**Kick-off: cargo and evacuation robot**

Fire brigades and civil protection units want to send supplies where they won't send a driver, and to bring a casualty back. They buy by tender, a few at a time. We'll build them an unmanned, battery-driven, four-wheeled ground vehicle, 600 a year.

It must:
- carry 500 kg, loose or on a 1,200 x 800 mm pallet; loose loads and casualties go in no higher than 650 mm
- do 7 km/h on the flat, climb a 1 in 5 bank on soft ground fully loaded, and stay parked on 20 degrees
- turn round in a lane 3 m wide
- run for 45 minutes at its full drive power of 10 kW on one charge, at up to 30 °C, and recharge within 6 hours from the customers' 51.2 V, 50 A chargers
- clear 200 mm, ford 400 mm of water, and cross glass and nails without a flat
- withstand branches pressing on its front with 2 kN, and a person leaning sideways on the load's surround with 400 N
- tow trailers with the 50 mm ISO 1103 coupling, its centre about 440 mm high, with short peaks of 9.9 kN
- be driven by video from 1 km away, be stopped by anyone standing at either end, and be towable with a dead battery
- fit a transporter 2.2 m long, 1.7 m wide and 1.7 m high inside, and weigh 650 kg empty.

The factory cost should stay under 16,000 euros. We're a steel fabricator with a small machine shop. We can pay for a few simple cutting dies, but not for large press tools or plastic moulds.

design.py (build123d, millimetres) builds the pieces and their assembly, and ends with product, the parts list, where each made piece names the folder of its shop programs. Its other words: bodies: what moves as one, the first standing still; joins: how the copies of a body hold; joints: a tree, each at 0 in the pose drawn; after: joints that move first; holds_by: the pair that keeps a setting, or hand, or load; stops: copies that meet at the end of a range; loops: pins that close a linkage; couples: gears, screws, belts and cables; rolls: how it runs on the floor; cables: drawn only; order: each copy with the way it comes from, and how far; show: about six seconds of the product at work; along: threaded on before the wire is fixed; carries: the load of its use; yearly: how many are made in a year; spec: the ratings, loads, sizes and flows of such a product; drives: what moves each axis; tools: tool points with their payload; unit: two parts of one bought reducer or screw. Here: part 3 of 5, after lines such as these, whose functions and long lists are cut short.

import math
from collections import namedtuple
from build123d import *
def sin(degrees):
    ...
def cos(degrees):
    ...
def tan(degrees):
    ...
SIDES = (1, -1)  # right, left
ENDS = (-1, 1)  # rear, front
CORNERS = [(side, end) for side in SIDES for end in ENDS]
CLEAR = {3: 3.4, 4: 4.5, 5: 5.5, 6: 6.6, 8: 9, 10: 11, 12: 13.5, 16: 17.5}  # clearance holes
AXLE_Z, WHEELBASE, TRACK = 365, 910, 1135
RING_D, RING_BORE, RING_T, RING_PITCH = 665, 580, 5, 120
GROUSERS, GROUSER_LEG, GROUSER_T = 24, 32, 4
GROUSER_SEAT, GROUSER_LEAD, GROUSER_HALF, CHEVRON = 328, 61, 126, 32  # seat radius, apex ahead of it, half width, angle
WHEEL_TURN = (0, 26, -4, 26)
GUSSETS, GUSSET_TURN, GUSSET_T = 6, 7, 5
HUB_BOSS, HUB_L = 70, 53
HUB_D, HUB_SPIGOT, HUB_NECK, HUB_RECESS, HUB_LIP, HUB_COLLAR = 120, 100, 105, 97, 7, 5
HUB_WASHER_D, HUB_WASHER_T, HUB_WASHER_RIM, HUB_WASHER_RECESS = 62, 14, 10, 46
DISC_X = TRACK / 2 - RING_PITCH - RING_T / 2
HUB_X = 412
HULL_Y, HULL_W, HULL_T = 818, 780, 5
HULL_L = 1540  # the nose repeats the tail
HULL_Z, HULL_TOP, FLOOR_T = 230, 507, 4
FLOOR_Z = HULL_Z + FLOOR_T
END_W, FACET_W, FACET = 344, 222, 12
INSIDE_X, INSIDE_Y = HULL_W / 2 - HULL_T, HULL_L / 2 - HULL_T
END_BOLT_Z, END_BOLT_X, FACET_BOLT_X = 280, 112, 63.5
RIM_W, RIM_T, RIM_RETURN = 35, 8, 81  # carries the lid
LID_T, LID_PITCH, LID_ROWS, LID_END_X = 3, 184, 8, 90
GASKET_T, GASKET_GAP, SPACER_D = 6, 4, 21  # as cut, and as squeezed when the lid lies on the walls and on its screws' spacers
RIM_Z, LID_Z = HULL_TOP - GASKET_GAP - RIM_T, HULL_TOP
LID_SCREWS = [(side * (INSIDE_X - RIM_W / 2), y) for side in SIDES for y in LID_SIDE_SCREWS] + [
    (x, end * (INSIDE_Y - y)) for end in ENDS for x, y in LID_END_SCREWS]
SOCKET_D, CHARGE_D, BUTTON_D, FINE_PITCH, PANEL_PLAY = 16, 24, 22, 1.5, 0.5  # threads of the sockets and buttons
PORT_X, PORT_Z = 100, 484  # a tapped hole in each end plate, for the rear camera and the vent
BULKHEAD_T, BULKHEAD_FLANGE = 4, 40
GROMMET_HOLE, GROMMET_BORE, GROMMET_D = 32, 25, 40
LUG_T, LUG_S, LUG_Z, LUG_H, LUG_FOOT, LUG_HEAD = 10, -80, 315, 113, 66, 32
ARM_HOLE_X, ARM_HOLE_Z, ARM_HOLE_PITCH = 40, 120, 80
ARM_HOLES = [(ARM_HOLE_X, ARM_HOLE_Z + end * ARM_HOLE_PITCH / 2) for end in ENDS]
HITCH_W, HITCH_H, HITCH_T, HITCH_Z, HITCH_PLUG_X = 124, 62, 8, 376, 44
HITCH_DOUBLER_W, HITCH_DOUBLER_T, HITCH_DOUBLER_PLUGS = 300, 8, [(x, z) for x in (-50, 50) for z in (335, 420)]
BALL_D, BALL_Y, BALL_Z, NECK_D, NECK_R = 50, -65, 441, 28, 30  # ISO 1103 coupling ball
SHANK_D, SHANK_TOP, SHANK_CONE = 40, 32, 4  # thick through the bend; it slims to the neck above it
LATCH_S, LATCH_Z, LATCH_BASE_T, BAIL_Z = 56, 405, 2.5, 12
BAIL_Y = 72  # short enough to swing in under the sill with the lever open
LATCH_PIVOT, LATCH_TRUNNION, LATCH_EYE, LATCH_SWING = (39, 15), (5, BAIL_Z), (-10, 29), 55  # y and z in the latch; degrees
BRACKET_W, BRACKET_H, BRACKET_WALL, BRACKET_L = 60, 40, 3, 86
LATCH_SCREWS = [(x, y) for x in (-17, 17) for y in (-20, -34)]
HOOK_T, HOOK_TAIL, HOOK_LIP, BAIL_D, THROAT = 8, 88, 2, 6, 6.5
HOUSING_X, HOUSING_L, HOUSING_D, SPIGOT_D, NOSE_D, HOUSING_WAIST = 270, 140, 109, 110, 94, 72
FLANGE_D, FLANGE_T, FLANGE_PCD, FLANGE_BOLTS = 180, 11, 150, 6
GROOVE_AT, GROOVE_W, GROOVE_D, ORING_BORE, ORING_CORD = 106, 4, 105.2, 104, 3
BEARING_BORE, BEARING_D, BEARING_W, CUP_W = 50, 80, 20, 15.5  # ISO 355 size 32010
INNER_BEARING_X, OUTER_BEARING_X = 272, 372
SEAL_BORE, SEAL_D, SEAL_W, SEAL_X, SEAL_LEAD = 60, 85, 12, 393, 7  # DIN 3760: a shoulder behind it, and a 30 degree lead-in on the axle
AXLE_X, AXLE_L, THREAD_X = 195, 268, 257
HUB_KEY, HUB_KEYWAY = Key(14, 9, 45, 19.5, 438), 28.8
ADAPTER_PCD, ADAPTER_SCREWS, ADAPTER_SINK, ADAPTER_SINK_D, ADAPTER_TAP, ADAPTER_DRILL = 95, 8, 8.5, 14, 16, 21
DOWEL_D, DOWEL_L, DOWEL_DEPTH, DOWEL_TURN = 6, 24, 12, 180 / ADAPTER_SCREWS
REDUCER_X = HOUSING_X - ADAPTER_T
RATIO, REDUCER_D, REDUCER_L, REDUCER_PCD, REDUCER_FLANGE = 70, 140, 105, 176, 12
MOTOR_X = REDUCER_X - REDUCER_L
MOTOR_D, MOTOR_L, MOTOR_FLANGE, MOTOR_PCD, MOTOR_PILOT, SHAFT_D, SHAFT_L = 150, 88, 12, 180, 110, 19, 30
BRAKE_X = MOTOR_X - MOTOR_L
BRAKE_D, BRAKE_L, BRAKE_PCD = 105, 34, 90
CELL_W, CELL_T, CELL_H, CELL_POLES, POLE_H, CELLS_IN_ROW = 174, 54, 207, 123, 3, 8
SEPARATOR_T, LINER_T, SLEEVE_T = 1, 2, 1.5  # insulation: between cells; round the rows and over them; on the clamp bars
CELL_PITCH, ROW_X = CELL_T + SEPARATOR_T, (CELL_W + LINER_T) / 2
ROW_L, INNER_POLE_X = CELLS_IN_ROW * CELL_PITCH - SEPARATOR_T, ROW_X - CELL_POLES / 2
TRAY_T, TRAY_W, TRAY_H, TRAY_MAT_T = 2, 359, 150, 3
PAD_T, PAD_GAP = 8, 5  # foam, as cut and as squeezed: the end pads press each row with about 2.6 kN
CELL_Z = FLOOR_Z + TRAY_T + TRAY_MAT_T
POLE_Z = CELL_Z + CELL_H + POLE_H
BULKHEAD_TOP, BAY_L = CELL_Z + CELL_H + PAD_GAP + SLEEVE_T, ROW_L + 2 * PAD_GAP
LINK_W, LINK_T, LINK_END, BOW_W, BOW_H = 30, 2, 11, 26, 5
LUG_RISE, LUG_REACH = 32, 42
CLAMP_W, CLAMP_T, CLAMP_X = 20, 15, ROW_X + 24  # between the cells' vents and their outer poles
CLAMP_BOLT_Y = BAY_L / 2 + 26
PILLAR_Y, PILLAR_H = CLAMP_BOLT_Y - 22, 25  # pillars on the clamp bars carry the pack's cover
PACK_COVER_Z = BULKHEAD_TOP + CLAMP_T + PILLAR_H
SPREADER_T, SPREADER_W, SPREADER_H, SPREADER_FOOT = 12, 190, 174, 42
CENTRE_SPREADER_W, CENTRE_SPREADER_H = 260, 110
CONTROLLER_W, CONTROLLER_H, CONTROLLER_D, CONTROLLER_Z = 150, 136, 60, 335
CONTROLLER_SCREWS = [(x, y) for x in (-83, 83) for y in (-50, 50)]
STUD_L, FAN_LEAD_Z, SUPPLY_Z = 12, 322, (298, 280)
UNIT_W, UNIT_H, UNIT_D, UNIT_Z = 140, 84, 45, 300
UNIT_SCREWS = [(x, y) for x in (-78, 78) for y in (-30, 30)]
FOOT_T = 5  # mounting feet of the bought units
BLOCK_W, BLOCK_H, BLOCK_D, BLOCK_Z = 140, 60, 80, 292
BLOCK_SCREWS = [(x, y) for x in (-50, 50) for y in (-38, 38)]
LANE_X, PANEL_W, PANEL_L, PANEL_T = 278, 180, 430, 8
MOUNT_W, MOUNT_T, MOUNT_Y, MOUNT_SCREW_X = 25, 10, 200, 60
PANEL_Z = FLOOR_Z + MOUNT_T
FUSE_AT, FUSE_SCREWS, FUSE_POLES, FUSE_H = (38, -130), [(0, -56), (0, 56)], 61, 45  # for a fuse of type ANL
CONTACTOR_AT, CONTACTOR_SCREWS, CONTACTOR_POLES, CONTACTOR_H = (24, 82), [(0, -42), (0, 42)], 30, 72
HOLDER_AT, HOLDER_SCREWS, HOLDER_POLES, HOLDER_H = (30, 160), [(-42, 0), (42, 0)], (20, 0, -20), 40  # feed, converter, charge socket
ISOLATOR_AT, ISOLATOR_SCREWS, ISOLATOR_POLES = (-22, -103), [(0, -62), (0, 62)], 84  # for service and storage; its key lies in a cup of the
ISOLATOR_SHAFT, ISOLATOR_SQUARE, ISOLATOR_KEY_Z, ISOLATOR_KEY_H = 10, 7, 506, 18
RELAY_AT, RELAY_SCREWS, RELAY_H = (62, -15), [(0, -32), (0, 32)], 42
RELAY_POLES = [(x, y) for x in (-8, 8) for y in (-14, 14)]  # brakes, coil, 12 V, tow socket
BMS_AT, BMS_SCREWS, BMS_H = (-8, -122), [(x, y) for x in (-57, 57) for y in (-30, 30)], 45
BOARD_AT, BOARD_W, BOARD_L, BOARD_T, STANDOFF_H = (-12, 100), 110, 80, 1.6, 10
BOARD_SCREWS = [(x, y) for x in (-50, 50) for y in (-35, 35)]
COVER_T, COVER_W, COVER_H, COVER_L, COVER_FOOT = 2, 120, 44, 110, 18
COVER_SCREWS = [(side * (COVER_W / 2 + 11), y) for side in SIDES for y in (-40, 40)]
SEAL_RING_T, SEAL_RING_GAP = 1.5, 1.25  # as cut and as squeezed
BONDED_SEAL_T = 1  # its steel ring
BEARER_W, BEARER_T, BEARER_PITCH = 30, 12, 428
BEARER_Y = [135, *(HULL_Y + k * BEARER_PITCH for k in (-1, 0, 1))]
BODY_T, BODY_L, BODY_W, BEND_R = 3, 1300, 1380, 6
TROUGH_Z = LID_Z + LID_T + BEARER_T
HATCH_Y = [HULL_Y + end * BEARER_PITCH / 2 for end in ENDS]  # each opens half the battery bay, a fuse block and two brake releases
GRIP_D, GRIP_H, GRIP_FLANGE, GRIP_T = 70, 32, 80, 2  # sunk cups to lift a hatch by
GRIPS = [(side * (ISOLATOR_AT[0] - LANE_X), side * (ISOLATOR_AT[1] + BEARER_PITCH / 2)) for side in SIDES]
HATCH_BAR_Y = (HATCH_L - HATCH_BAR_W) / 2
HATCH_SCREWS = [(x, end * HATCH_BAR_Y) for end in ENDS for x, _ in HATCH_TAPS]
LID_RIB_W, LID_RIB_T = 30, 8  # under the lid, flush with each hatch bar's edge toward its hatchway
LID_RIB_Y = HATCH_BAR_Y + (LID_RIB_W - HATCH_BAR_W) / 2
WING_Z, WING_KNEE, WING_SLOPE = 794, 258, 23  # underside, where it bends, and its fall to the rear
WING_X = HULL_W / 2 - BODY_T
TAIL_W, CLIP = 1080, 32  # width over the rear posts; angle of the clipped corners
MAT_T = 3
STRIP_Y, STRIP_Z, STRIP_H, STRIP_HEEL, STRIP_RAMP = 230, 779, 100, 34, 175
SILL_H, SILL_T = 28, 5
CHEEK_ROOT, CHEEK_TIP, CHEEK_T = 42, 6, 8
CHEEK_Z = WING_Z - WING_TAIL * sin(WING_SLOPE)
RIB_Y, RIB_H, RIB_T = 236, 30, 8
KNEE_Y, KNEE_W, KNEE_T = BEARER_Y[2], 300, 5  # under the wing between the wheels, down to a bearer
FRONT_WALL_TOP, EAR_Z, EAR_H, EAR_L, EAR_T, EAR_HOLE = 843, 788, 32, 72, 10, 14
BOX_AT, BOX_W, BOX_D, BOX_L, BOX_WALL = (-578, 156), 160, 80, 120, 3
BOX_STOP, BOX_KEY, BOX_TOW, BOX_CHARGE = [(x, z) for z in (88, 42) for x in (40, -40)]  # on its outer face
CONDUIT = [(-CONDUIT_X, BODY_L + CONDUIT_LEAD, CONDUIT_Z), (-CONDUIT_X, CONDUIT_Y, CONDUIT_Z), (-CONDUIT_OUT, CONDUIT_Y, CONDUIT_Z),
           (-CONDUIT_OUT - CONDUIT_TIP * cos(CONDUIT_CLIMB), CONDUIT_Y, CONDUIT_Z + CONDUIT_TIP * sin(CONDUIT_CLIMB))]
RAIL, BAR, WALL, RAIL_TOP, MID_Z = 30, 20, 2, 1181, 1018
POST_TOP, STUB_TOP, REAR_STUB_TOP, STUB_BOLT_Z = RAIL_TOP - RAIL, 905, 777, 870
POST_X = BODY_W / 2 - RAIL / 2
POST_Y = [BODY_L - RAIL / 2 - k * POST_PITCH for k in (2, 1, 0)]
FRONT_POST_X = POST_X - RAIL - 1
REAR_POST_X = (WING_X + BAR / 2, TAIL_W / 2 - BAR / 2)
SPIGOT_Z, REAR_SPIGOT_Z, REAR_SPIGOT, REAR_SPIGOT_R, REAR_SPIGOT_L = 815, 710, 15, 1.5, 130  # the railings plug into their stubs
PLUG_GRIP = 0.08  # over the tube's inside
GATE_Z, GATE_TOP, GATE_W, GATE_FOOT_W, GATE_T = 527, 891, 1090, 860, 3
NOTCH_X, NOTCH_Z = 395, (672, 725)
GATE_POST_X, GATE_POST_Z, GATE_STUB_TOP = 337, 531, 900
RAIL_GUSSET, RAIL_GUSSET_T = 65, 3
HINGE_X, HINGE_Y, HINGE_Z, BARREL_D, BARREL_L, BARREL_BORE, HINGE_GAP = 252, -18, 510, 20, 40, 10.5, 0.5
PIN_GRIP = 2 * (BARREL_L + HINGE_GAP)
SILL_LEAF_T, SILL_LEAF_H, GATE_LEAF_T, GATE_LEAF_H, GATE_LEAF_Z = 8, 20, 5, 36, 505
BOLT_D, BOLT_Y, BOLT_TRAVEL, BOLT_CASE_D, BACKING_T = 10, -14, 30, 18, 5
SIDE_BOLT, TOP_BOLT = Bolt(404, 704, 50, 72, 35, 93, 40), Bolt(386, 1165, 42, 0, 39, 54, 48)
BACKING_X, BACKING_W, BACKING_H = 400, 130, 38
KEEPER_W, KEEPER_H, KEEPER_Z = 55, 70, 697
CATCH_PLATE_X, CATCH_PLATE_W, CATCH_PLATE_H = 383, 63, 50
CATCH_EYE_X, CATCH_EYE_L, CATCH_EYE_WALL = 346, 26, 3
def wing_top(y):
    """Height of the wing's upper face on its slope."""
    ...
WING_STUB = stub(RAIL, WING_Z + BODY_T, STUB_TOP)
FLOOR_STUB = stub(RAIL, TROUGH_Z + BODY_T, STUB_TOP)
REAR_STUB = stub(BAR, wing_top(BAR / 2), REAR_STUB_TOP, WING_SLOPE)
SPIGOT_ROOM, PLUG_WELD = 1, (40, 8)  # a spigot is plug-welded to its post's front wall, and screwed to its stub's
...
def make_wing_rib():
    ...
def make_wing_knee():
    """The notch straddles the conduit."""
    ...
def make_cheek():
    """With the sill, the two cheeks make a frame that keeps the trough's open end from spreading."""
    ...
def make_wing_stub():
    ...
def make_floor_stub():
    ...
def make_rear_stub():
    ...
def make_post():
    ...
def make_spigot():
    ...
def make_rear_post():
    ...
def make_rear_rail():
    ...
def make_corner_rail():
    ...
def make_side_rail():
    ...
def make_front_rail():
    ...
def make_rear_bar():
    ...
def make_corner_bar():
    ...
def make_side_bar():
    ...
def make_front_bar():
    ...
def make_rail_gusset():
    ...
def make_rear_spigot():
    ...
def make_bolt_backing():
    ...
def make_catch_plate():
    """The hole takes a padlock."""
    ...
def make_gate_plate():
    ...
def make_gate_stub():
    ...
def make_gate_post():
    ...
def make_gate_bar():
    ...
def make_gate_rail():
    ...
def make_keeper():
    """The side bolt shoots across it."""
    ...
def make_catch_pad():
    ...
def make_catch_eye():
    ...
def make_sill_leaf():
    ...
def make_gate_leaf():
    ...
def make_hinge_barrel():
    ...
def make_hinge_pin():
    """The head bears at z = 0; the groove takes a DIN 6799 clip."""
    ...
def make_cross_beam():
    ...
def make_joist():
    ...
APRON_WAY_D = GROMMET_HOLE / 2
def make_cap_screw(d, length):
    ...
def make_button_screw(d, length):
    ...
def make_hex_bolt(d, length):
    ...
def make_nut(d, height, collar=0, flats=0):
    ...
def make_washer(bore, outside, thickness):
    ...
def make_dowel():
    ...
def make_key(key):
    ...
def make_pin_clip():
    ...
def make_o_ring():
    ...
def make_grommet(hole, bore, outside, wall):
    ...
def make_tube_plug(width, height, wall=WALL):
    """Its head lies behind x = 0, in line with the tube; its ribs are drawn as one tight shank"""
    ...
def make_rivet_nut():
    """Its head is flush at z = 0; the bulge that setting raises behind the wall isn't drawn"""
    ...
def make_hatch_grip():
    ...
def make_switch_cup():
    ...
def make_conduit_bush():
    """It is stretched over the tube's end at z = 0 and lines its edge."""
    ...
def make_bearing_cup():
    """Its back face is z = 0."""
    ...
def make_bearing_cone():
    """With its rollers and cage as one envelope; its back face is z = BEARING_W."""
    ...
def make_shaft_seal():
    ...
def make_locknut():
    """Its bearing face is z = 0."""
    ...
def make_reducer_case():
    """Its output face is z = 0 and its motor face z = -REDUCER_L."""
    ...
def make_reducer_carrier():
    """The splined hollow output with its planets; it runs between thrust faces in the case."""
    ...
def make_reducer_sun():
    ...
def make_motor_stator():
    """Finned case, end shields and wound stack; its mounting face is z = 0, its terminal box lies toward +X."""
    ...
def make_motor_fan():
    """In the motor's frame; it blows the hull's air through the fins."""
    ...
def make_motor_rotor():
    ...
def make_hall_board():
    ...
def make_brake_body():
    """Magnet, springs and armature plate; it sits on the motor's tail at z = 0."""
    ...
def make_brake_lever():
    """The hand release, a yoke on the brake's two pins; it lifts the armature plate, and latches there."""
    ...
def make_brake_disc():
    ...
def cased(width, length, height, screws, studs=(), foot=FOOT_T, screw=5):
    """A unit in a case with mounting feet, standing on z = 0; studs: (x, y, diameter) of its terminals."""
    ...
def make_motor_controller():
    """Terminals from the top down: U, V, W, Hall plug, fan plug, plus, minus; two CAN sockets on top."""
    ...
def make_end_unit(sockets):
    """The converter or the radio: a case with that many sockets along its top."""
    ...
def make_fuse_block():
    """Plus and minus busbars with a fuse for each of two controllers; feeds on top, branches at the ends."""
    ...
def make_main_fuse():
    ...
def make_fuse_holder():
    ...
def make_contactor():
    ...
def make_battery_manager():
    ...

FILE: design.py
def make_isolator():
    with BuildPart() as part:
        add(cased(60, 110, FUSE_H - STUD_L, ISOLATOR_SCREWS, [(0, end * ISOLATOR_POLES / 2, 22) for end in ENDS]))
        Cylinder(16, FUSE_H, align=UP)
        with BuildSketch():
            Circle(ISOLATOR_SHAFT / 2)
        extrude(amount=ISOLATOR_KEY_Z - PANEL_Z - PANEL_T)
        with BuildSketch(part.faces().sort_by(Axis.Z)[-1]):
            Rectangle(ISOLATOR_SQUARE, ISOLATOR_SQUARE)
        extrude(amount=ISOLATOR_KEY_H - 4)
    return part.part


def make_isolator_key():
    """It is pulled off before the hatch is lifted."""
    with BuildPart() as part:
        Cylinder(10, ISOLATOR_KEY_H, align=UP)
        with BuildSketch(Plane.XY.offset(4)):
            SlotOverall(44, 8)
        extrude(amount=ISOLATOR_KEY_H - 4)
        Box(ISOLATOR_SQUARE - PLUG_GRIP, ISOLATOR_SQUARE - PLUG_GRIP, ISOLATOR_KEY_H - 3, align=UP, mode=Mode.SUBTRACT)
    return part.part


def make_brake_relay():
    return cased(34, 48, RELAY_H - STUD_L, RELAY_SCREWS, [(x, y, 12) for x, y in RELAY_POLES])


def make_pack_fuse():
    """It joins the two rows, and parts the pack in the middle if its own leads or poles are shorted."""
    with BuildPart() as part:
        add(plate(2 * INNER_POLE_X + 16, 16, LINK_T, 3, [(CLEAR[6], [(side * INNER_POLE_X, 0) for side in SIDES])]))
        Box(29, 19, 11, align=UP)
    return part.part


def make_bar_sleeve():
    with BuildPart() as part:
        with BuildSketch(Plane.XZ):
            with Locations((0, CLAMP_T / 2)):
                RectangleRounded(CLAMP_W + 2 * SLEEVE_T, CLAMP_T + 2 * SLEEVE_T, SLEEVE_T)
                Rectangle(CLAMP_W, CLAMP_T, mode=Mode.SUBTRACT)
        extrude(amount=ROW_L / 2, both=True)
    return part.part


def make_cell():
    with BuildPart() as part:
        with BuildSketch():
            RectangleRounded(CELL_W, CELL_T, 3)
        extrude(amount=CELL_H)
        with Locations(*[(side * CELL_POLES / 2, 0, CELL_H + POLE_H) for side in SIDES]):
            Cylinder(10, POLE_H, align=DOWN)
            Cylinder(6 / 2, 10, align=DOWN, mode=Mode.SUBTRACT)
    return part.part


def make_cable_lug():
    """Cranked, so that its barrel points along +X above the clamp bars."""
    with BuildPart() as part:
        with BuildSketch(Plane.XZ):
            add(outline([(-10, 0), (12, 0), (19, 14), (19, LUG_RISE + 9), (14, LUG_RISE + 9), (10, LINK_T), (-10, LINK_T)]))
        extrude(amount=10, both=True)
        with BuildSketch(Plane.YZ.offset(17)):
            with Locations((0, LUG_RISE)):
                Circle(9.5)
        extrude(amount=LUG_REACH - 17)
        Hole(CLEAR[6] / 2)
    return part.part


def make_standoff(d, height):
    with BuildPart() as part:
        add(make_nut(d, height))
        Cylinder(d / 2, height - 2 * d - 1, align=UP)
        Cylinder(d / 2, 2 * d, align=DOWN)
    return part.part


SOCKET_UP, SOCKET_DOWN = 36, 18


def socket_body(d):
    """The profile of a panel socket with a thread of that size, from its terminals to its coupling ring."""
    return [(0, -SOCKET_DOWN), (d, -SOCKET_DOWN), (d, 0), (d + 6, 0), (d + 6, 4), (d + 1, 4), (d + 1, 8), (d + 5, 8), (d + 5, 22)]


def make_plugged_socket(d):
    """A keyed panel socket with its plug screwed on."""
    return turned([*socket_body(d), (d - 4, SOCKET_UP), (0, SOCKET_UP)])


def make_capped_socket(d):
    return turned([*socket_body(d), (d + 1, 24), (0, 24)])


def make_vent():
    return turned([(0, -14), (SOCKET_D, -14), (SOCKET_D, 0), (24, 0), (24, 8), (20, 11), (0, 11)])


REAR_CAMERA_L = 30


def make_rear_camera():
    """It looks along +Z."""
    return turned([(0, -REAR_CAMERA_L), (13, -REAR_CAMERA_L), (13, -14), (SOCKET_D, -14), (SOCKET_D, 0), (22, 0), (22, 7), (16, 9), (12, 9), (8, 10.5), (0, 11)])


STOP_DEPTH = 42
BUTTON_BODY = [(0, -STOP_DEPTH), (20, -STOP_DEPTH), (20, -14), (BUTTON_D, -14), (BUTTON_D, 0), (30, 0), (30, 10)]


def make_stop_button():
    return turned([*BUTTON_BODY, (18, 10), (18, 18), (40, 18), (40, 26), (30, 32), (0, 33)])


def make_key_switch():
    with BuildPart() as part:
        add(turned([*BUTTON_BODY, (20, 12), (20, 16), (0, 16)]))
        with BuildSketch(Plane.YZ):
            with Locations((0, 25)):
                RectangleRounded(20, 22, 6)
        extrude(amount=1.5, both=True)
    return part.part


def make_camera():
    """It hangs from z = 0 toward +Z, as its hood is drawn, and looks along +Y."""
    with BuildPart() as part:
        with BuildSketch(Plane.XZ):
            with Locations((0, CAMERA / 2)):
                RectangleRounded(CAMERA, CAMERA, 4)
        extrude(amount=CAMERA_L / 2, both=True)
        with Locations((0, CAMERA_L / 2, CAMERA / 2)):
            Cylinder(14, 10, rotation=(90, 0, 0))
        with Locations(*CAMERA_SCREWS):
            Cylinder(4 / 2, 8, align=UP, mode=Mode.SUBTRACT)
    return part.part


ANTENNA_FOOT = 40


def make_antenna():
    """Its foot sits in the mast, below z = 0."""
    foot, top = MAST_D - 2 * MAST_WALL - 0.5, ANTENNA_TOP - MAST_TOP
    with BuildPart() as part:
        add(turned([(0, -ANTENNA_FOOT), (foot, -ANTENNA_FOOT), (foot, 0), (MAST_D, 0), (MAST_D, top - 36), (29, top - 36), (29, top - 4), (24, top), (0, top)]))
        with BuildSketch(Plane.XZ.offset(2)):
            with Locations((0, -MAST_SCREW)):
                Circle(4 / 2)
        extrude(amount=-MAST_D, mode=Mode.SUBTRACT)
    return part.part


# ================================================================ bought hardware
def make_tow_ball():
    """From the hull's face: Z runs to the rear, Y up."""
    reach, rise = HULL_Y - HULL_L / 2 - BALL_Y, BALL_Z - HITCH_Z
    with BuildPart() as part:
        with BuildLine(Plane.YZ) as path:
            FilletPolyline((0, 0), (0, reach), (SHANK_TOP, reach), radius=NECK_R)
        with BuildSketch():
            Circle(SHANK_D / 2)
        sweep(path=path.line)
        with Locations((0, SHANK_TOP, reach)):
            Cone(SHANK_D / 2, NECK_D / 2, SHANK_CONE, rotation=(-90, 0, 0), align=UP)
            Cylinder(NECK_D / 2, rise - SHANK_TOP - 10, rotation=(-90, 0, 0), align=UP)
        with Locations((0, rise, reach)):
            Sphere(BALL_D / 2, rotation=(90, 0, 0))
        split(bisect_by=Plane((0, rise + 23.5, 0), z_dir=(0, 1, 0)), keep=Keep.BOTTOM)
    return part.part


def make_latch_base():
    with BuildPart() as part:
        add(plate(46, 84, LATCH_BASE_T, 4, [(CLEAR[5], LATCH_SCREWS)]))
        with Locations((0, LATCH_PIVOT[0] - 3, 0)):
            Box(16, 12, 19, align=UP)
        with Locations((0, *LATCH_PIVOT)):
            Cylinder(3, 24, rotation=(0, 90, 0))
        with BuildSketch(Plane.YZ):
            with Locations((LATCH_EYE[0], 0)):
                Rectangle(14, LATCH_EYE[1], align=FROM_FOOT)
            with Locations(LATCH_EYE):
                Circle(9)
                Circle(2.5, mode=Mode.SUBTRACT)
        extrude(amount=1, both=True)
    return part.part


def make_latch_lever():
    side = [(46, 22), (46, 8), (-10, 4), (-35, 12), (-100, 15), (-116, 6), (-119, 10), (-102, 21), (-30, 22)]
    with BuildPart() as part:
        with BuildSketch(Plane.YZ):
            add(outline(side, {0: 5, 1: 5, 4: 20, 7: 20}))
            with Locations(LATCH_PIVOT):
                Circle(3, mode=Mode.SUBTRACT)
            with Locations(LATCH_TRUNNION):
                Circle(5, mode=Mode.SUBTRACT)
        extrude(amount=11, both=True)
        Box(17, 180, 19, align=UP, mode=Mode.SUBTRACT)
        with Locations((0, 32, 0)):
            Box(17, 36, 30, align=UP, mode=Mode.SUBTRACT)
        with Locations((0, LATCH_EYE[0] - 1, 0)):
            Box(3, 23, 30, align=UP, mode=Mode.SUBTRACT)
    return part.part


def make_latch_bail():
    with BuildPart() as part:
        with BuildLine(Plane.XY.offset(BAIL_Z)) as path:
            FilletPolyline((21, -10), (21, BAIL_Y), (-21, BAIL_Y), (-21, -10), radius=10)
        with BuildSketch(Plane((21, -10, BAIL_Z), z_dir=(0, 1, 0))):
            Circle(BAIL_D / 2)
        sweep(path=path.line)
        with Locations((0, *LATCH_TRUNNION)):
            Cylinder(5, 54, rotation=(0, 90, 0))
        with Locations(*[(side * 19.2, *LATCH_TRUNNION) for side in SIDES]):
            Cylinder(6, 16, rotation=(0, 90, 0))
        with BuildSketch(Plane.XZ.offset(1)):
            with Locations((21, BAIL_Z), (-21, BAIL_Z)):
                RegularPolygon(5, 6, major_radius=False)
        extrude(amount=5)
    return part.part


def make_bolt_case(bolt):
    """Along X from its inner end, on a foot toward +Y; its spring is inside."""
    with BuildPart() as part:
        with BuildSketch(Plane.YZ):
            Circle(BOLT_CASE_D / 2)
        extrude(amount=bolt.barrel)
        if bolt.guide:
            with BuildSketch(Plane.YZ.offset(bolt.guide)):
                Circle(BOLT_CASE_D / 2)
            extrude(amount=10)
        with Locations((0, BOLT_CASE_D / 2, 0)):
            Box(max(bolt.barrel, bolt.guide + 10), 2.5, 26, align=(Align.MIN, Align.MAX, Align.CENTER))
        with BuildSketch(Plane.YZ):
            Circle(BOLT_D / 2 + 0.1)
        extrude(amount=bolt.handle, mode=Mode.SUBTRACT)
        with BuildSketch(Plane.YZ.offset(4)):
            Circle(7)
        extrude(amount=BOLT_TRAVEL + 4, mode=Mode.SUBTRACT)
    return part.part


def make_bolt(bolt):
    with BuildPart() as part:
        with BuildLine(Plane.XZ) as path:
            FilletPolyline((-bolt.tip, 0), (bolt.handle, 0), (bolt.handle, -bolt.drop), radius=10)
        with BuildSketch(Plane.YZ.offset(-bolt.tip)):
            Circle(BOLT_D / 2)
        sweep(path=path.line)
        chamfer(part.edges().sort_by(Axis.X)[0], 1)
        with BuildSketch(Plane.YZ.offset(4)):
            Circle(6.8)
        extrude(amount=4)
    return part.part


def make_front_mesh():
    """Y is up from its lowest wire; the upright wires lie on z = 0."""
    top = GUARD_TOP - MESH_Z - 6
    with BuildPart() as part:
        with BuildSketch(Plane.XZ.offset(25)):
            with Locations((0, MESH_WIRE / 2)):
                with GridLocations(MESH_PITCH, 0, MESH_COLUMNS, 1):
                    Circle(MESH_WIRE / 2)
        extrude(amount=-top - 25)
        with BuildSketch(Plane.YZ):
            with Locations(*[(k * MESH_PITCH, MESH_WIRE / 2 + WIRE_LAP) for k in range(MESH_ROWS)]):
                Circle(MESH_WIRE / 2)
        extrude(amount=(MESH_COLUMNS - 1) * MESH_PITCH / 2 + 30, both=True)
    return part.part


def make_side_mesh():
    """X runs forward to the guard's post at x = 0; Y is up from the lowest wire."""
    top = STRUT_Z - MESH_Z
    foot = APRON_Z + APRON_T / cos(APRON_SLOPE) - (GUARD_Y - BEAM_Y) * tan(APRON_SLOPE) - MESH_Z
    run, gap = (top - foot) / (tan(STRUT_SLOPE) + tan(APRON_SLOPE)), 2 * MESH_WIRE
    with BuildPart() as part:
        with BuildSketch(Plane.XZ):
            with Locations(*[(-(k + 0.7) * MESH_PITCH, WIRE_LAP / 2) for k in range(8)]):
                Circle(MESH_WIRE / 2)
        extrude(amount=top, both=True)
        with BuildSketch(Plane.YZ):
            with Locations(*[(k * MESH_PITCH, -WIRE_LAP / 2) for k in range(MESH_ROWS)]):
                Circle(MESH_WIRE / 2)
        extrude(amount=-run)
        with BuildSketch():
            add(outline([(-gap, foot + gap * tan(APRON_SLOPE)), (-gap, top - gap * tan(STRUT_SLOPE)), (-run, top - run * tan(STRUT_SLOPE))]))
        extrude(amount=2 * MESH_WIRE, both=True, mode=Mode.INTERSECT)
    return part.part


def make_chain():
    """It hangs from the origin, its first link across Y."""
    with BuildPart() as link:
        with BuildSketch(Plane.XZ):
            SlotOverall(CHAIN_PITCH + 2 * CHAIN_WIRE, CHAIN_W, rotation=90)
            SlotOverall(CHAIN_PITCH, CHAIN_W - 2 * CHAIN_WIRE, rotation=90, mode=Mode.SUBTRACT)
        extrude(amount=CHAIN_WIRE / 2, both=True)
        fillet([e for face in link.faces().filter_by(Axis.Y) for e in face.edges()], 0.4 * CHAIN_WIRE)
    with BuildPart() as part:
        with Locations(*[Location((0, 0, -CHAIN_PITCH / 2 - k * (CHAIN_PITCH + 0.5)), (0, 0, 90 * k)) for k in range(CHAIN_LINKS)]):
            add(link.part)
    return part.part


# ================================================================ where the pieces stand
OVER = Rot(180, 0, 0)
OUTSIDE = Pos(0, 0, -HULL_T) * Rot(0, 180, 0)  # from a hull plate's inner face to its outer one


def frame(origin, x_dir, z_dir):
    return Location(Plane(origin, x_dir=x_dir, z_dir=z_dir))


def across(x, y, z, side=1):
    """Y up and Z to the rear; on the left side Z points forward."""
    return frame((x, y, z), (side, 0, 0), (0, -side, 0))


def along(x, y, z):
    """X forward, Y up, Z to the right."""
    return frame((x, y, z), (0, 1, 0), (1, 0, 0))


def upright(x, y, z):
    return frame((x, y, z), (0, 0, 1), (-1, 0, 0))


def level(side, x, y, z, heading=0):
    """A level tube of the right side, or its image on the left."""
    return frame((side * x, y, z), (side * cos(heading), sin(heading), 0), (0, 0, side))


def far_end(place, tube):
    return place * Pos(tube.length, 0, 0) * Rot(0, 0, 180)


def hull_end(end, z):
    """On the end plate's inner face: Y up, Z into the hull."""
    return across(0, HULL_Y + end * INSIDE_Y, z, end)


def facet(side, end, z, outward=0):
    run = FACET_W / 2 + outward
    return frame((side * (END_W / 2 + run * cos(FACET)), HULL_Y + end * (INSIDE_Y - run * sin(FACET)), z),
                 (end * cos(FACET), -side * sin(FACET), 0), (-side * sin(FACET), -end * cos(FACET), 0))


def axle_y(end):
    return HULL_Y + end * WHEELBASE / 2


def on_each(frames, places=((0, 0),), z=0, turn=Location()):
    return [at * Pos(x, y, z) * turn for at in frames for x, y in places]


def placed(part, places):
    return [at * part for at in places]


DRIVES = [frame((0, axle_y(end), AXLE_Z), (0, end, 0), (side, 0, 0)) for side, end in CORNERS]  # Z outward, X to the hull's end
WHEELS = [(side, along(0, axle_y(end), AXLE_Z) * Rot(0, 0, turn)) for (side, end), turn in zip(CORNERS, WHEEL_TURN)]


def on_axles(x, places=((0, 0),), turn=Location()):
    return on_each(DRIVES, places, x, turn)


def on_wheels(x, thickness):
    return [at * Pos(0, 0, x if side > 0 else -x - thickness) for side, at in WHEELS]

def grousers(hand):
    return [at * Rot(0, 0, 360 * k / GROUSERS) * frame((GROUSER_SEAT, -GROUSER_LEAD, side * TRACK / 2), (0, -hand * sin(CHEVRON), -cos(CHEVRON)), (1, 0, 0))
            for side, at in WHEELS for k in range(GROUSERS)]


def bolt_cases(bolt):
    return [Pos(side * bolt.x, BOLT_Y, bolt.z) * Rot(0, 90 - 90 * side, 0) for side in SIDES]


def bolts(bolt):
    return [Pos(side * bolt.x, BOLT_Y, bolt.z) * Rot(0, 0, 90 - 90 * side) for side in SIDES]


GUSSET_AT = [at * Rot(0, 0, GUSSET_TURN + 360 * k / GUSSETS) * frame((0, -side * GUSSET_T / 2, side * (DISC_X + RING_T)), (0, 0, side), (0, side, 0))
             for side, at in WHEELS for k in range(GUSSETS)]
BEARINGS = [at * seat for at in DRIVES for seat in (Pos(0, 0, OUTER_BEARING_X), Pos(0, 0, INNER_BEARING_X + BEARING_W) * OVER)]
HULL = Pos(0, HULL_Y, 0)
BULKHEADS = [across(0, HULL_Y + end * BAY_L / 2, FLOOR_Z, -end) for end in ENDS]
LUGS = [facet(side, end, LUG_Z, LUG_S) * OUTSIDE * Rot(0, -90, 0) for end in ENDS for side in SIDES]
REAR_LUGS, NOSE_LUGS = LUGS[:2], LUGS[2:]
ARM_GRIP = LUG_T + PACKING_T + ARM_T
PACKINGS = [at * Pos(ARM_HOLE_X, ARM_HOLE_Z, side * (LUG_T + PACKING_T) / 2 - PACKING_T / 2) for at, side in zip(NOSE_LUGS, SIDES)]
ARMS = [at * Pos(0, 0, side * (LUG_T / 2 + PACKING_T + ARM_T / 2) - ARM_T / 2) for at, side in zip(NOSE_LUGS, SIDES)]
ARM_BOLTS = [at * Pos(x, y, side * (ARM_GRIP - LUG_T / 2)) * Rot(90 - 90 * side, 0, 0) for at, side in zip(NOSE_LUGS, SIDES) for x, y in ARM_HOLES]
REAR_PORT, NOSE_PORT = [hull_end(end, PORT_Z) * Pos(PORT_X, 0, 0) * OUTSIDE for end in ENDS]
HITCH = hull_end(-1, HITCH_Z) * OUTSIDE
LATCHES = [facet(side, -1, LATCH_Z, LATCH_S) * OUTSIDE * Pos(0, 0, BRACKET_H) for side in SIDES]
FACET_BOLTS = on_each([facet(side, end, END_BOLT_Z) * OUTSIDE for side, end in CORNERS], [(side * FACET_BOLT_X, 0) for side in SIDES])
TAIL_BOLTS, NOSE_BOLTS = [on_each([hull_end(end, END_BOLT_Z) * OUTSIDE], [(side * END_BOLT_X, 0) for side in SIDES]) for end in ENDS]
END_LININGS = list(zip(ENDS, (HITCH_DOUBLER_T, 0)))
CONTROLLERS = [facet(side, end, CONTROLLER_Z) * Pos(0, 0, SPREADER_T) for side, end in CORNERS]
UNITS = [hull_end(end, UNIT_Z) * Pos(0, 0, lining + SPREADER_T) for end, lining in END_LININGS]
BLOCKS = [at * Pos(0, BLOCK_Z - FLOOR_Z, BULKHEAD_T) for at in BULKHEADS]
CELL_Y = [HULL_Y + (k - (CELLS_IN_ROW - 1) / 2) * CELL_PITCH for k in range(CELLS_IN_ROW)]
LINK_AT = [Pos(side * (ROW_X + (-1) ** k * CELL_POLES / 2), CELL_Y[k] + CELL_PITCH / 2, POLE_Z) * Rot(0, 0, 90) for side in SIDES for k in range(CELLS_IN_ROW - 1)]
PACK_FUSE = Pos(0, CELL_Y[-1], POLE_Z)
PACK_LUGS = [Pos(side * INNER_POLE_X, CELL_Y[0], POLE_Z) * Rot(0, 0, 90 - 90 * side) for side in SIDES]
LINERS = [Pos(x, HULL_Y, CELL_Z) * Rot(0, 0, turn) * along(-LINER_T / 2, 0, 0)
          for x, turn in [*((side * (TRAY_W / 2 - TRAY_T - LINER_T / 2), 180) for side in SIDES), (0, 0)]]
CLAMP_BOLTS = [(side * CLAMP_X, end * CLAMP_BOLT_Y) for side, end in CORNERS]
CONTROL_PANEL, POWER_PANEL = [Pos(side * LANE_X, HULL_Y, PANEL_Z + PANEL_T) for side in SIDES]
FUSE, CONTACTOR, HOLDER, ISOLATOR = on_each([POWER_PANEL], (FUSE_AT, CONTACTOR_AT, HOLDER_AT, ISOLATOR_AT))
BMS, RELAY = on_each([CONTROL_PANEL], (BMS_AT, RELAY_AT))
BOARD = CONTROL_PANEL * Pos(*BOARD_AT, STANDOFF_H)
LID = HULL * Pos(0, 0, LID_Z)
HATCHES = [Pos(0, y, TROUGH_Z) for y in HATCH_Y]
CUPS = on_each(HATCHES, GRIPS, BODY_T)
APRON = Pos(0, BEAM_Y, APRON_Z) * Rot(-APRON_SLOPE, 0, 0)
KNEES = [Pos(side * WING_X, WING_KNEE, WING_Z) for side in SIDES]
MAT_ON_WING = [Pos(0, 0, BODY_T), Pos(0, 0, BODY_T + MAT_T) * Rot(0, 180, 0)]
SLOPE_MATS = [at * Rot(WING_SLOPE, 0, 0) * mat for at, mat in zip(KNEES, MAT_ON_WING)]
BOX = Pos(*BOX_AT, wing_top(BOX_AT[1])) * Rot(0, 0, 90 + CLIP)
BOX_PANEL = BOX * Location(BOX_FACE)
CONDUIT_MOUTHS = [Location(Plane(CONDUIT[end], z_dir=Vector(CONDUIT[end]) - CONDUIT[before])) for end, before in ((0, 1), (3, 2))]
STOPS = [Pos(SHELF_X, GUARD_Y - SHELF_HOLE, SHELF_Z), BOX_PANEL * Pos(*BOX_STOP)]
KEY_SWITCH, TOW_SOCKET, CHARGE_SOCKET = on_each([BOX_PANEL], (BOX_KEY, BOX_TOW, BOX_CHARGE))
POSTS = [(side * POST_X, y) for side in SIDES for y in POST_Y] + [(side * FRONT_POST_X, POST_Y[2]) for side in (1, -1, 0)]
REAR_POSTS = [(side * x, BAR / 2) for side in SIDES for x in REAR_POST_X]
RAIL_Z = RAIL_TOP - RAIL / 2
REAR_RAILS = [level(side, RAIL_END_X, RAIL / 2, RAIL_Z) for side in SIDES]
SIDE_RAILS = [level(side, *RAIL_SHOULDER, RAIL_Z, 90) for side in SIDES]
GATE_RAIL_AT = Pos(-GATE_RAIL.length / 2, RAIL / 2, RAIL_Z)
HINGES = [side * HINGE_X - PIN_GRIP / 2 for side in SIDES]  # where each pin's head bears
BEAM = Pos(-CROSS_BEAM.length / 2, BEAM_Y - GUARD / 2, FRONT_WALL_TOP - GUARD / 2)
GUARD_MID = GUARD_Y + GUARD / 2
HOOD = Pos(CAMERA_X, GUARD_Y + GUARD - HOOD_SETBACK - HOOD_L / 2, GUARD_TOP + HOOD_H) * Rot(0, 180, 0)

if __name__ == "__main__":
    assembly = Compound(children=[
        Pos(0, HULL_Y, HULL_Z) * make_hull_floor(),  # Hull floor-1
        *placed(make_hull_side(), [along(x, HULL_Y, WALL_MID) for x in (INSIDE_X, -HULL_W / 2)]),  # Hull side
        *placed(make_hull_end(), on_each([hull_end(end, WALL_MID) for end in ENDS], z=-HULL_T)),  # Hull end
        *placed(make_hull_facet(), on_each([facet(side, end, WALL_MID) for side, end in CORNERS], z=-HULL_T)),  # Hull facet
        *placed(make_axle_doubler(), [along(side * INSIDE_X, axle_y(end), AXLE_Z) * Rot(0, 90 + 90 * side, 0) for side, end in CORNERS]),  # Axle doubler
        *placed(make_bulkhead(), BULKHEADS),  # Bulkhead
        Pos(0, HULL_Y, FLOOR_Z) * make_battery_tray(),  # Battery tray-1
        *placed(make_panel_mount(), [Pos(side * LANE_X, HULL_Y + end * MOUNT_Y, FLOOR_Z) for side, end in CORNERS]),  # Panel mount
        *placed(make_rim_bar(), [Pos(side * (INSIDE_X - RIM_W / 2), HULL_Y, RIM_Z) for side in SIDES]),  # Rim bar
        *placed(make_rim_end(), [Pos(0, HULL_Y + end * INSIDE_Y, RIM_Z) * Rot(0, 0, 90 + 90 * end) for end in ENDS]),  # Rim end
        *placed(make_recovery_lug(), on_each(REAR_LUGS, z=-LUG_T / 2)),  # Recovery lug
        *placed(make_nose_lug(), on_each(NOSE_LUGS, z=-LUG_T / 2)),  # Nose lug
        hull_end(-1, HITCH_DOUBLER_Z) * make_hitch_doubler(),  # Hitch doubler-1
        HITCH * make_hitch_plate(),  # Hitch plate-1
        HITCH * make_tow_ball(),  # Tow ball-1
        *placed(make_latch_bracket(), on_each(LATCHES, z=-BRACKET_H / 2)),  # Latch bracket
        *placed(make_grommet(GROMMET_HOLE, GROMMET_BORE, GROMMET_D, BULKHEAD_T), on_each(BULKHEADS, BULKHEAD_WAYS)),  # Bulkhead grommet

        *placed(make_bearing_housing(), on_axles(HOUSING_X)),  # Bearing housing
        *placed(make_o_ring(), on_axles(HOUSING_X + GROOVE_AT + GROOVE_W / 2)),  # Housing O-ring
        *placed(make_hex_bolt(12, 30), on_axles(HULL_W / 2 + FLANGE_T, polar(FLANGE_PCD, FLANGE_BOLTS))),  # Housing bolt
        *placed(make_bearing_cup(), BEARINGS),  # Bearing cup
        *placed(make_bearing_cone(), BEARINGS),  # Bearing cone
        *placed(make_shaft_seal(), on_axles(SEAL_X)),  # Shaft seal
        *placed(make_axle(), on_axles(AXLE_X)),  # Axle
        *placed(make_locknut(), on_axles(INNER_BEARING_X, turn=OVER)),  # Locknut
        *placed(make_key(HUB_KEY), [at * frame((HUB_KEY.floor, 0, HUB_KEY.at), (0, 0, 1), (1, 0, 0)) for at in DRIVES]),  # Hub key
        *placed(make_dowel(), on_axles(HOUSING_X + DOWEL_DEPTH - DOWEL_L, DOWEL_AT)),  # Dowel
        *placed(make_adapter(), on_axles(REDUCER_X)),  # Adapter
        *placed(make_cap_screw(8, 20), on_axles(REDUCER_X + ADAPTER_SINK, polar(ADAPTER_PCD, ADAPTER_SCREWS), OVER)),  # Adapter screw
        *placed(make_reducer_case(), on_axles(REDUCER_X)),  # Reducer case
        *placed(make_reducer_carrier(), on_axles(REDUCER_X)),  # Reducer carrier
        *placed(make_reducer_sun(), on_axles(REDUCER_X)),  # Reducer sun
        *placed(make_cap_screw(10, 25), on_axles(REDUCER_X - REDUCER_FLANGE, polar(REDUCER_PCD, 4), OVER)),  # Reducer screw
        *placed(make_motor_stator(), on_axles(MOTOR_X)),  # Motor stator
        *placed(make_motor_rotor(), on_axles(MOTOR_X)),  # Motor rotor
        *placed(make_hall_board(), on_axles(MOTOR_X)),  # Hall encoder
        *placed(make_motor_fan(), on_axles(MOTOR_X)),  # Motor fan
        *placed(make_cap_screw(8, 25), on_axles(MOTOR_X - MOTOR_FLANGE, polar(MOTOR_PCD, 4, 45), OVER)),  # Motor screw
        *placed(make_brake_body(), on_axles(BRAKE_X)),  # Brake body
        *placed(make_brake_disc(), on_axles(BRAKE_X)),  # Brake disc
        *placed(make_brake_lever(), on_axles(BRAKE_X)),  # Brake lever
        *placed(make_cap_screw(5, 45), on_axles(BRAKE_X - BRAKE_L, polar(BRAKE_PCD, 3, 60), OVER)),  # Brake screw

        *placed(make_hub(), on_axles(HUB_X)),  # Hub
        *placed(make_wheel_dish(), on_axles(HUB_X + HUB_COLLAR)),  # Wheel dish
        *placed(make_wheel_disc(), on_wheels(DISC_X, RING_T)),  # Wheel disc
        *placed(make_wheel_gusset(), GUSSET_AT),  # Wheel gusset
        *placed(make_middle_ring(), on_wheels(DISC_X + RING_PITCH, RING_T)),  # Middle ring
        *placed(make_outer_ring(), on_wheels(DISC_X + 2 * RING_PITCH, RING_T)),  # Outer ring
        *placed(make_right_grouser(), grousers(1)),  # Right grouser
        *placed(make_left_grouser(), grousers(-1)),  # Left grouser
        *placed(make_hub_washer(), on_axles(HUB_X + HUB_L)),  # Hub washer
        *placed(make_hex_bolt(16, 45), on_axles(HUB_X + HUB_L + HUB_WASHER_T)),  # Hub bolt

        *placed(make_facet_spreader(), [facet(side, end, END_BOLT_Z - SPREADER_FOOT + SPREADER_H / 2) for side, end in CORNERS]),  # Facet spreader
        *placed(make_centre_spreader(), [hull_end(end, END_BOLT_Z - SPREADER_FOOT + CENTRE_SPREADER_H / 2) * Pos(0, 0, lining) for end, lining in END_LININGS]),  # Centre spreader
        *placed(make_washer(8.7, 14, BONDED_SEAL_T), FACET_BOLTS + TAIL_BOLTS + NOSE_BOLTS),  # Bolt seal
        *placed(make_hex_bolt(8, 16), on_each(FACET_BOLTS + NOSE_BOLTS, z=BONDED_SEAL_T)),  # Spreader bolt
        *placed(make_hex_bolt(8, 25), on_each(TAIL_BOLTS, z=BONDED_SEAL_T)),  # Tail bolt
        *placed(make_motor_controller(), CONTROLLERS),  # Motor controller
        UNITS[0] * make_end_unit(5),  # Converter-1
        UNITS[1] * make_end_unit(4),  # Radio-1
        *placed(make_cap_screw(5, 16), on_each(CONTROLLERS, CONTROLLER_SCREWS, FOOT_T) + on_each(UNITS, UNIT_SCREWS, FOOT_T)),  # Unit screw
        *placed(make_fuse_block(), BLOCKS),  # Fuse block
        *placed(make_cap_screw(4, 8), on_each(BLOCKS, BLOCK_SCREWS, 4)),  # Block screw
        POWER_PANEL * Pos(0, 0, -PANEL_T) * make_power_panel(),  # Power panel-1
        CONTROL_PANEL * Pos(0, 0, -PANEL_T) * make_control_panel(),  # Control panel-1
        *placed(make_cap_screw(6, 16), on_each([POWER_PANEL, CONTROL_PANEL], PANEL_SCREWS)),  # Panel screw
        FUSE * make_main_fuse(),  # Main fuse-1
        CONTACTOR * make_contactor(),  # Contactor-1
        HOLDER * make_fuse_holder(),  # Fuse holder-1
        BMS * make_battery_manager(),  # Battery manager-1
        ISOLATOR * make_isolator(),  # Isolator-1
        RELAY * make_brake_relay(),  # Brake relay-1
        *placed(make_cap_screw(5, 12), [screw for at, places in ((FUSE, FUSE_SCREWS), (CONTACTOR, CONTACTOR_SCREWS), (HOLDER, HOLDER_SCREWS), (ISOLATOR, ISOLATOR_SCREWS),
                                                                 (BMS, BMS_SCREWS), (RELAY, RELAY_SCREWS)) for screw in on_each([at], places, FOOT_T)]),  # Foot screw
        *placed(make_standoff(3, STANDOFF_H), on_each([BOARD], BOARD_SCREWS, -STANDOFF_H)),  # Standoff
        BOARD * make_vehicle_board(),  # Vehicle board-1
        *placed(make_cap_screw(3, 6), on_each([BOARD], BOARD_SCREWS, BOARD_T)),  # Board screw
        BOARD * Pos(0, 0, COVER_H - STANDOFF_H) * OVER * make_board_cover(),  # Board cover-1
        *placed(make_button_screw(4, 8), on_each([BOARD], COVER_SCREWS, COVER_T - STANDOFF_H)),  # Cover screw
        Pos(0, HULL_Y, FLOOR_Z + TRAY_T) * make_tray_mat(),  # Tray mat-1
        *placed(make_end_pad(), on_each(BULKHEADS, [(0, CELL_Z - FLOOR_Z + CELL_H / 2)], -PAD_T)),  # End pad
        *placed(make_cell(), [Pos(side * ROW_X, y, CELL_Z) for side in SIDES for y in CELL_Y]),  # Cell
        *placed(make_cell_separator(), [across(side * ROW_X, y + CELL_T / 2 + SEPARATOR_T, CELL_Z + CELL_H / 2) for side in SIDES for y in CELL_Y[:-1]]),  # Cell separator
        *placed(make_pack_liner(), LINERS),  # Pack liner
        *placed(make_cell_link(), LINK_AT),  # Cell link
        PACK_FUSE * make_pack_fuse(),  # Pack fuse-1
        *placed(make_cable_lug(), PACK_LUGS),  # Cable lug
        *placed(make_cap_screw(6, 10), on_each(LINK_AT, LINK_HOLES, LINK_T) + on_each([PACK_FUSE], [(side * INNER_POLE_X, 0) for side in SIDES], LINK_T)
                + on_each(PACK_LUGS, z=LINK_T)),  # Pole screw
        *placed(make_clamp_pad(), [Pos(side * CLAMP_X, HULL_Y, BULKHEAD_TOP - SLEEVE_T - PAD_T) for side in SIDES]),  # Clamp pad
        *placed(make_clamp_bar(), [Pos(side * CLAMP_X, HULL_Y, BULKHEAD_TOP) for side in SIDES]),  # Clamp bar
        *placed(make_bar_sleeve(), [Pos(side * CLAMP_X, HULL_Y, BULKHEAD_TOP) for side in SIDES]),  # Bar sleeve
        *placed(make_standoff(5, PILLAR_H), on_each([HULL], PILLARS, BULKHEAD_TOP + CLAMP_T)),  # Pillar
        Pos(0, HULL_Y, PACK_COVER_Z) * make_pack_cover(),  # Pack cover-1
        *placed(make_button_screw(5, 10), on_each([HULL], PILLARS, PACK_COVER_Z + LINER_T)),  # Pillar screw
        *placed(make_hex_bolt(8, 30), on_each([HULL], CLAMP_BOLTS, BULKHEAD_TOP + CLAMP_T)),  # Clamp bolt
        *placed(make_nut(8, 6.5, flats=14), on_each([HULL], CLAMP_BOLTS, BULKHEAD_TOP - BULKHEAD_T, OVER)),  # Clamp nut
        LID * Pos(0, 0, -GASKET_GAP) * make_lid_gasket(),  # Lid gasket-1
        *placed(make_washer(8.4, SPACER_D, GASKET_GAP), on_each([LID], LID_SCREWS, -GASKET_GAP)),  # Lid spacer
        LID * make_lid(),  # Lid-1
        *placed(make_button_screw(8, 16), on_each([LID], LID_SCREWS, LID_T)),  # Lid screw
        *placed(make_washer(SOCKET_D + 0.2, SOCKET_D + 6, SEAL_RING_T), [*on_each([LID], LID_SOCKETS, LID_T), NOSE_PORT, REAR_PORT, TOW_SOCKET]),  # Plug seal
        *placed(make_washer(CHARGE_D + 0.2, CHARGE_D + 6, SEAL_RING_T), [LID * Pos(*LID_CHARGE, LID_T), CHARGE_SOCKET]),  # Charge seal
        *placed(make_plugged_socket(SOCKET_D), on_each([LID], LID_SOCKETS, LID_T + SEAL_RING_GAP)),  # Lid socket
        LID * Pos(*LID_CHARGE, LID_T + SEAL_RING_GAP) * make_plugged_socket(CHARGE_D),  # Lid power socket-1
        NOSE_PORT * Pos(0, 0, SEAL_RING_GAP) * make_vent(),  # Vent-1
        REAR_PORT * Pos(0, 0, SEAL_RING_GAP) * make_rear_camera(),  # Rear camera-1
        *placed(make_nut(SOCKET_D, 8), on_each([LID], LID_SOCKETS, 0, OVER) + on_each([TOW_SOCKET], z=-BOX_WALL, turn=OVER)),  # Socket nut
        *placed(make_nut(CHARGE_D, 5, flats=30), [LID * Pos(*LID_CHARGE) * OVER, CHARGE_SOCKET * Pos(0, 0, -BOX_WALL) * OVER]),  # Charge nut
        *placed(make_hatch_bar(), on_each(HATCHES, [(0, end * HATCH_BAR_Y) for end in ENDS], -BEARER_T)),  # Hatch bar
        *placed(make_lid_rib(), on_each(HATCHES, [(0, end * LID_RIB_Y) for end in ENDS], -BEARER_T - LID_T - LID_RIB_T)),  # Lid rib
        *placed(make_coaming(), on_each(HATCHES, z=-BEARER_T)),  # Coaming
        *placed(make_hatch_seal(), on_each(HATCHES, z=-GASKET_T)),  # Hatch seal
        *placed(make_hatch(), HATCHES),  # Hatch
        *placed(make_hatch_grip(), CUPS[1:]),  # Hatch grip
        CUPS[0] * make_switch_cup(),  # Switch cup-1
        CUPS[0] * Pos(0, 0, GRIP_T - GRIP_H) * make_grommet(APRON_WAY_D, ISOLATOR_SHAFT - 1.2, 22, GRIP_T),  # Shaft grommet-1
        ISOLATOR * Pos(0, 0, ISOLATOR_KEY_Z - PANEL_Z - PANEL_T) * make_isolator_key(),  # Isolator key-1
        *placed(make_hatch_mat(), on_each(HATCHES, z=BODY_T)),  # Hatch mat
        *placed(make_button_screw(6, 12), on_each(HATCHES, HATCH_SCREWS, BODY_T)),  # Hatch screw

        Pos(0, 0, TROUGH_Z) * make_trough(),  # Trough-1
        *placed(make_bearer(), [Pos(0, y, TROUGH_Z - BEARER_T) for y in BEARER_Y]),  # Bearer
        across(0, SILL_T, TROUGH_Z - SILL_H / 2) * make_sill(),  # Sill-1
        *placed(make_latch_hook(), [at * Pos(HOOK_T / 2, BAIL_Y, BAIL_Z) * Rot(0, -90, 0) for at in LATCHES]),  # Latch hook
        KNEES[0] * make_right_wing(),  # Right wing-1
        KNEES[1] * make_left_wing(),  # Left wing-1
        across(0, BODY_L + BODY_T, TROUGH_Z) * make_front_wall(),  # Front wall-1
        *placed(make_wing_rib(), [across(side * HULL_W / 2, RIB_Y + (1 + side) * RIB_T / 2, WING_Z - (WING_KNEE - RIB_Y) * tan(WING_SLOPE), side) for side in SIDES]),  # Wing rib
        *placed(make_wing_knee(), [across(side * HULL_W / 2, KNEE_Y + side * KNEE_T / 2, WING_Z, side) for side in SIDES]),  # Wing knee
        *placed(make_cheek(), [across(side * HULL_W / 2, (1 + side) * CHEEK_T / 2, CHEEK_Z, side) for side in SIDES]),  # Cheek
        *placed(make_side_strip(), [along(x, STRIP_Y, STRIP_Z) for x in (BODY_W / 2, -BODY_W / 2 - BODY_T)]),  # Side strip
        *placed(make_lashing_ear(), [across(side * (BODY_W / 2 + BODY_T), BODY_L + (side - 1) * EAR_T / 2, EAR_Z, side) for side in SIDES]),  # Lashing ear
        *placed(make_wing_stub(), [upright(x, y, STUB_TOP - WING_STUB.length) for x, y in POSTS[:-1]]),  # Wing stub
        upright(*POSTS[-1], STUB_TOP - FLOOR_STUB.length) * make_floor_stub(),  # Floor stub-1
        *placed(make_rear_stub(), [upright(x, y, REAR_STUB_TOP - REAR_STUB.length) for x, y in REAR_POSTS]),  # Rear stub
        *placed(make_bolt_backing(), [across(side * (BACKING_X + BACKING_W / 2), 0, SIDE_BOLT.z - 1) for side in SIDES]),  # Bolt backing
        *placed(make_bolt_case(SIDE_BOLT), bolt_cases(SIDE_BOLT)),  # Side bolt case
        *placed(make_bolt(SIDE_BOLT), bolts(SIDE_BOLT)),  # Side bolt
        *placed(make_sill_leaf(), [across(x + BARREL_L / 2, 0, HINGE_Z) for x in HINGES]),  # Sill leaf
        *placed(make_hinge_barrel(), [along(x + shift, HINGE_Y, HINGE_Z) for shift in (0, BARREL_L + HINGE_GAP) for x in HINGES]),  # Hinge barrel
        *placed(make_hinge_pin(), [along(x, HINGE_Y, HINGE_Z) for x in HINGES]),  # Hinge pin
        *placed(make_pin_clip(), [along(x + PIN_GRIP, HINGE_Y, HINGE_Z) for x in HINGES]),  # Pin clip
        *placed(make_wing_mat(), [at * mat for at, mat in zip(KNEES, MAT_ON_WING)]),  # Wing mat
        SLOPE_MATS[0] * make_slope_mat(),  # Slope mat-1
        SLOPE_MATS[1] * make_left_slope_mat(),  # Left slope mat-1

        Pos(0, FLOOR_MAT_Y, TROUGH_Z + BODY_T) * make_floor_mat(),  # Floor mat-1
        Pos(*CONDUIT[0]) * make_conduit(),  # Conduit-1
        *placed(make_conduit_bush(), CONDUIT_MOUTHS),  # Conduit bush
        BOX * make_switch_box(),  # Switch box-1
        BOX * frame((0, 0, BOX_L), (0, 0, -1), (0, 1, 0)) * make_tube_plug(BOX_W, BOX_D, BOX_WALL),  # Box plug-1
        KEY_SWITCH * make_key_switch(),  # Key switch-1
        TOW_SOCKET * Pos(0, 0, SEAL_RING_GAP) * make_capped_socket(SOCKET_D),  # Tow socket-1
        CHARGE_SOCKET * Pos(0, 0, SEAL_RING_GAP) * make_capped_socket(CHARGE_D),  # Charge socket-1
        *placed(make_latch_base(), LATCHES),  # Latch base
        *placed(make_latch_lever(), LATCHES),  # Latch lever
        *placed(make_latch_bail(), LATCHES),  # Latch bail
        *placed(make_button_screw(5, 12), on_each(LATCHES, LATCH_SCREWS, LATCH_BASE_T)),  # Latch screw
        *placed(make_nut(5, 4.7, 1.5), on_each(LATCHES, LATCH_SCREWS, -BRACKET_WALL, OVER)),  # Latch nut

        *placed(make_post(), [upright(x, y, STUB_TOP) for x, y in POSTS]),  # Post
        *placed(make_spigot(), [upright(x, y + SPIGOT_ROOM / 2, SPIGOT_Z) for x, y in POSTS]),  # Spigot
        *placed(make_hex_bolt(6, 16), [across(x, y + RAIL / 2, STUB_BOLT_Z, -1) for x, y in POSTS]),  # Stub bolt
        *placed(make_rivet_nut(), [across(x, y + RAIL / 2 - WALL, STUB_BOLT_Z) for x, y in POSTS]),  # Spigot nut
        *placed(make_rear_post(), [upright(x, y, REAR_STUB_TOP) for x, y in REAR_POSTS]),  # Rear post
        *placed(make_rear_spigot(), [Pos(x, y + SPIGOT_ROOM / 2, REAR_SPIGOT_Z) for x, y in REAR_POSTS]),  # Rear spigot
        *placed(make_rear_rail(), REAR_RAILS),  # Rear rail
        *placed(make_corner_rail(), [level(side, *RAIL_CORNER, RAIL_Z, 90 - CLIP) for side in SIDES]),  # Corner rail
        *placed(make_side_rail(), SIDE_RAILS),  # Side rail
        *placed(make_rail_gusset(), [along(side * (BODY_W / 2 - 1.5 * WALL - RAIL_GUSSET_T / 2) - RAIL_GUSSET_T / 2, POST_Y[2] - RAIL / 2, POST_TOP) for side in SIDES]),  # Rail gusset
        Pos(-FRONT_RAIL.length / 2, POST_Y[2], RAIL_Z) * make_front_rail(),  # Front rail-1
        *placed(make_rear_bar(), [level(side, REAR_POST_X[0] + BAR / 2, BAR / 2, MID_Z) for side in SIDES]),  # Rear bar
        *placed(make_corner_bar(), [level(side, REAR_POST_X[1], BAR, MID_Z, 90 - CORNER_BAR_ANGLE) for side in SIDES]),  # Corner bar
        *placed(make_side_bar(), [level(side, POST_X, y + RAIL / 2, MID_Z, 90) for side in SIDES for y in POST_Y[:2]]),  # Side bar
        *placed(make_front_bar(), [level(side, RAIL / 2, POST_Y[2], MID_Z) for side in SIDES]),  # Front bar
        *placed(make_catch_plate(), [across(side * (CATCH_PLATE_X + CATCH_PLATE_W / 2), (side - 1) * BACKING_T / 2, RAIL_TOP - CATCH_PLATE_H / 2, side) for side in SIDES]),  # Catch plate
        *placed(make_bolt_case(TOP_BOLT), bolt_cases(TOP_BOLT)),  # Top catch case
        *placed(make_bolt(TOP_BOLT), bolts(TOP_BOLT)),  # Top catch
        *placed(make_tube_plug(RAIL, RAIL), [*REAR_RAILS, *(far_end(at, SIDE_RAIL) for at in SIDE_RAILS), GATE_RAIL_AT, far_end(GATE_RAIL_AT, GATE_RAIL)]),  # Rail plug

        across(0, 0, GATE_Z) * make_gate_plate(),  # Gate plate-1
        *placed(make_gate_stub(), [upright(side * GATE_POST_X, BAR / 2, GATE_POST_Z) for side in (1, -1, 0)]),  # Gate stub
        *placed(make_gate_post(), [upright(side * GATE_POST_X, BAR / 2, GATE_STUB_TOP) for side in (1, -1, 0)]),  # Gate post
        *placed(make_gate_bar(), [level(side, BAR / 2, BAR / 2, z) for z in (MID_Z, GATE_POST_Z + BAR / 2) for side in SIDES]),  # Gate bar
        GATE_RAIL_AT * make_gate_rail(),  # Gate rail-1
        *placed(make_keeper(), [across(side * (NOTCH_X - KEEPER_W / 2), -GATE_T, KEEPER_Z) for side in SIDES]),  # Keeper
        *placed(make_catch_pad(), [across(side * (CATCH_EYE_X + CATCH_EYE_L / 2), 0, TOP_BOLT.z) for side in SIDES]),  # Catch pad
        *placed(make_catch_eye(), [along(x, BOLT_Y, TOP_BOLT.z) for x in (CATCH_EYE_X, -CATCH_EYE_X - CATCH_EYE_L)]),  # Catch eye
        *placed(make_gate_leaf(), [across(x + 1.5 * BARREL_L + HINGE_GAP, -GATE_T, GATE_LEAF_Z + GATE_LEAF_H / 2) for x in HINGES]),  # Gate leaf

        BEAM * make_cross_beam(),  # Cross beam-1
        *placed(make_tube_plug(GUARD, GUARD), [BEAM, far_end(BEAM, CROSS_BEAM)]),  # Beam plug
        *placed(make_joist(), [along(side * x, BEAM_Y, APRON_Z - BAR / 2 / cos(APRON_SLOPE)) * Rot(0, 0, -APRON_SLOPE) for x in JOIST_X for side in SIDES]),  # Joist
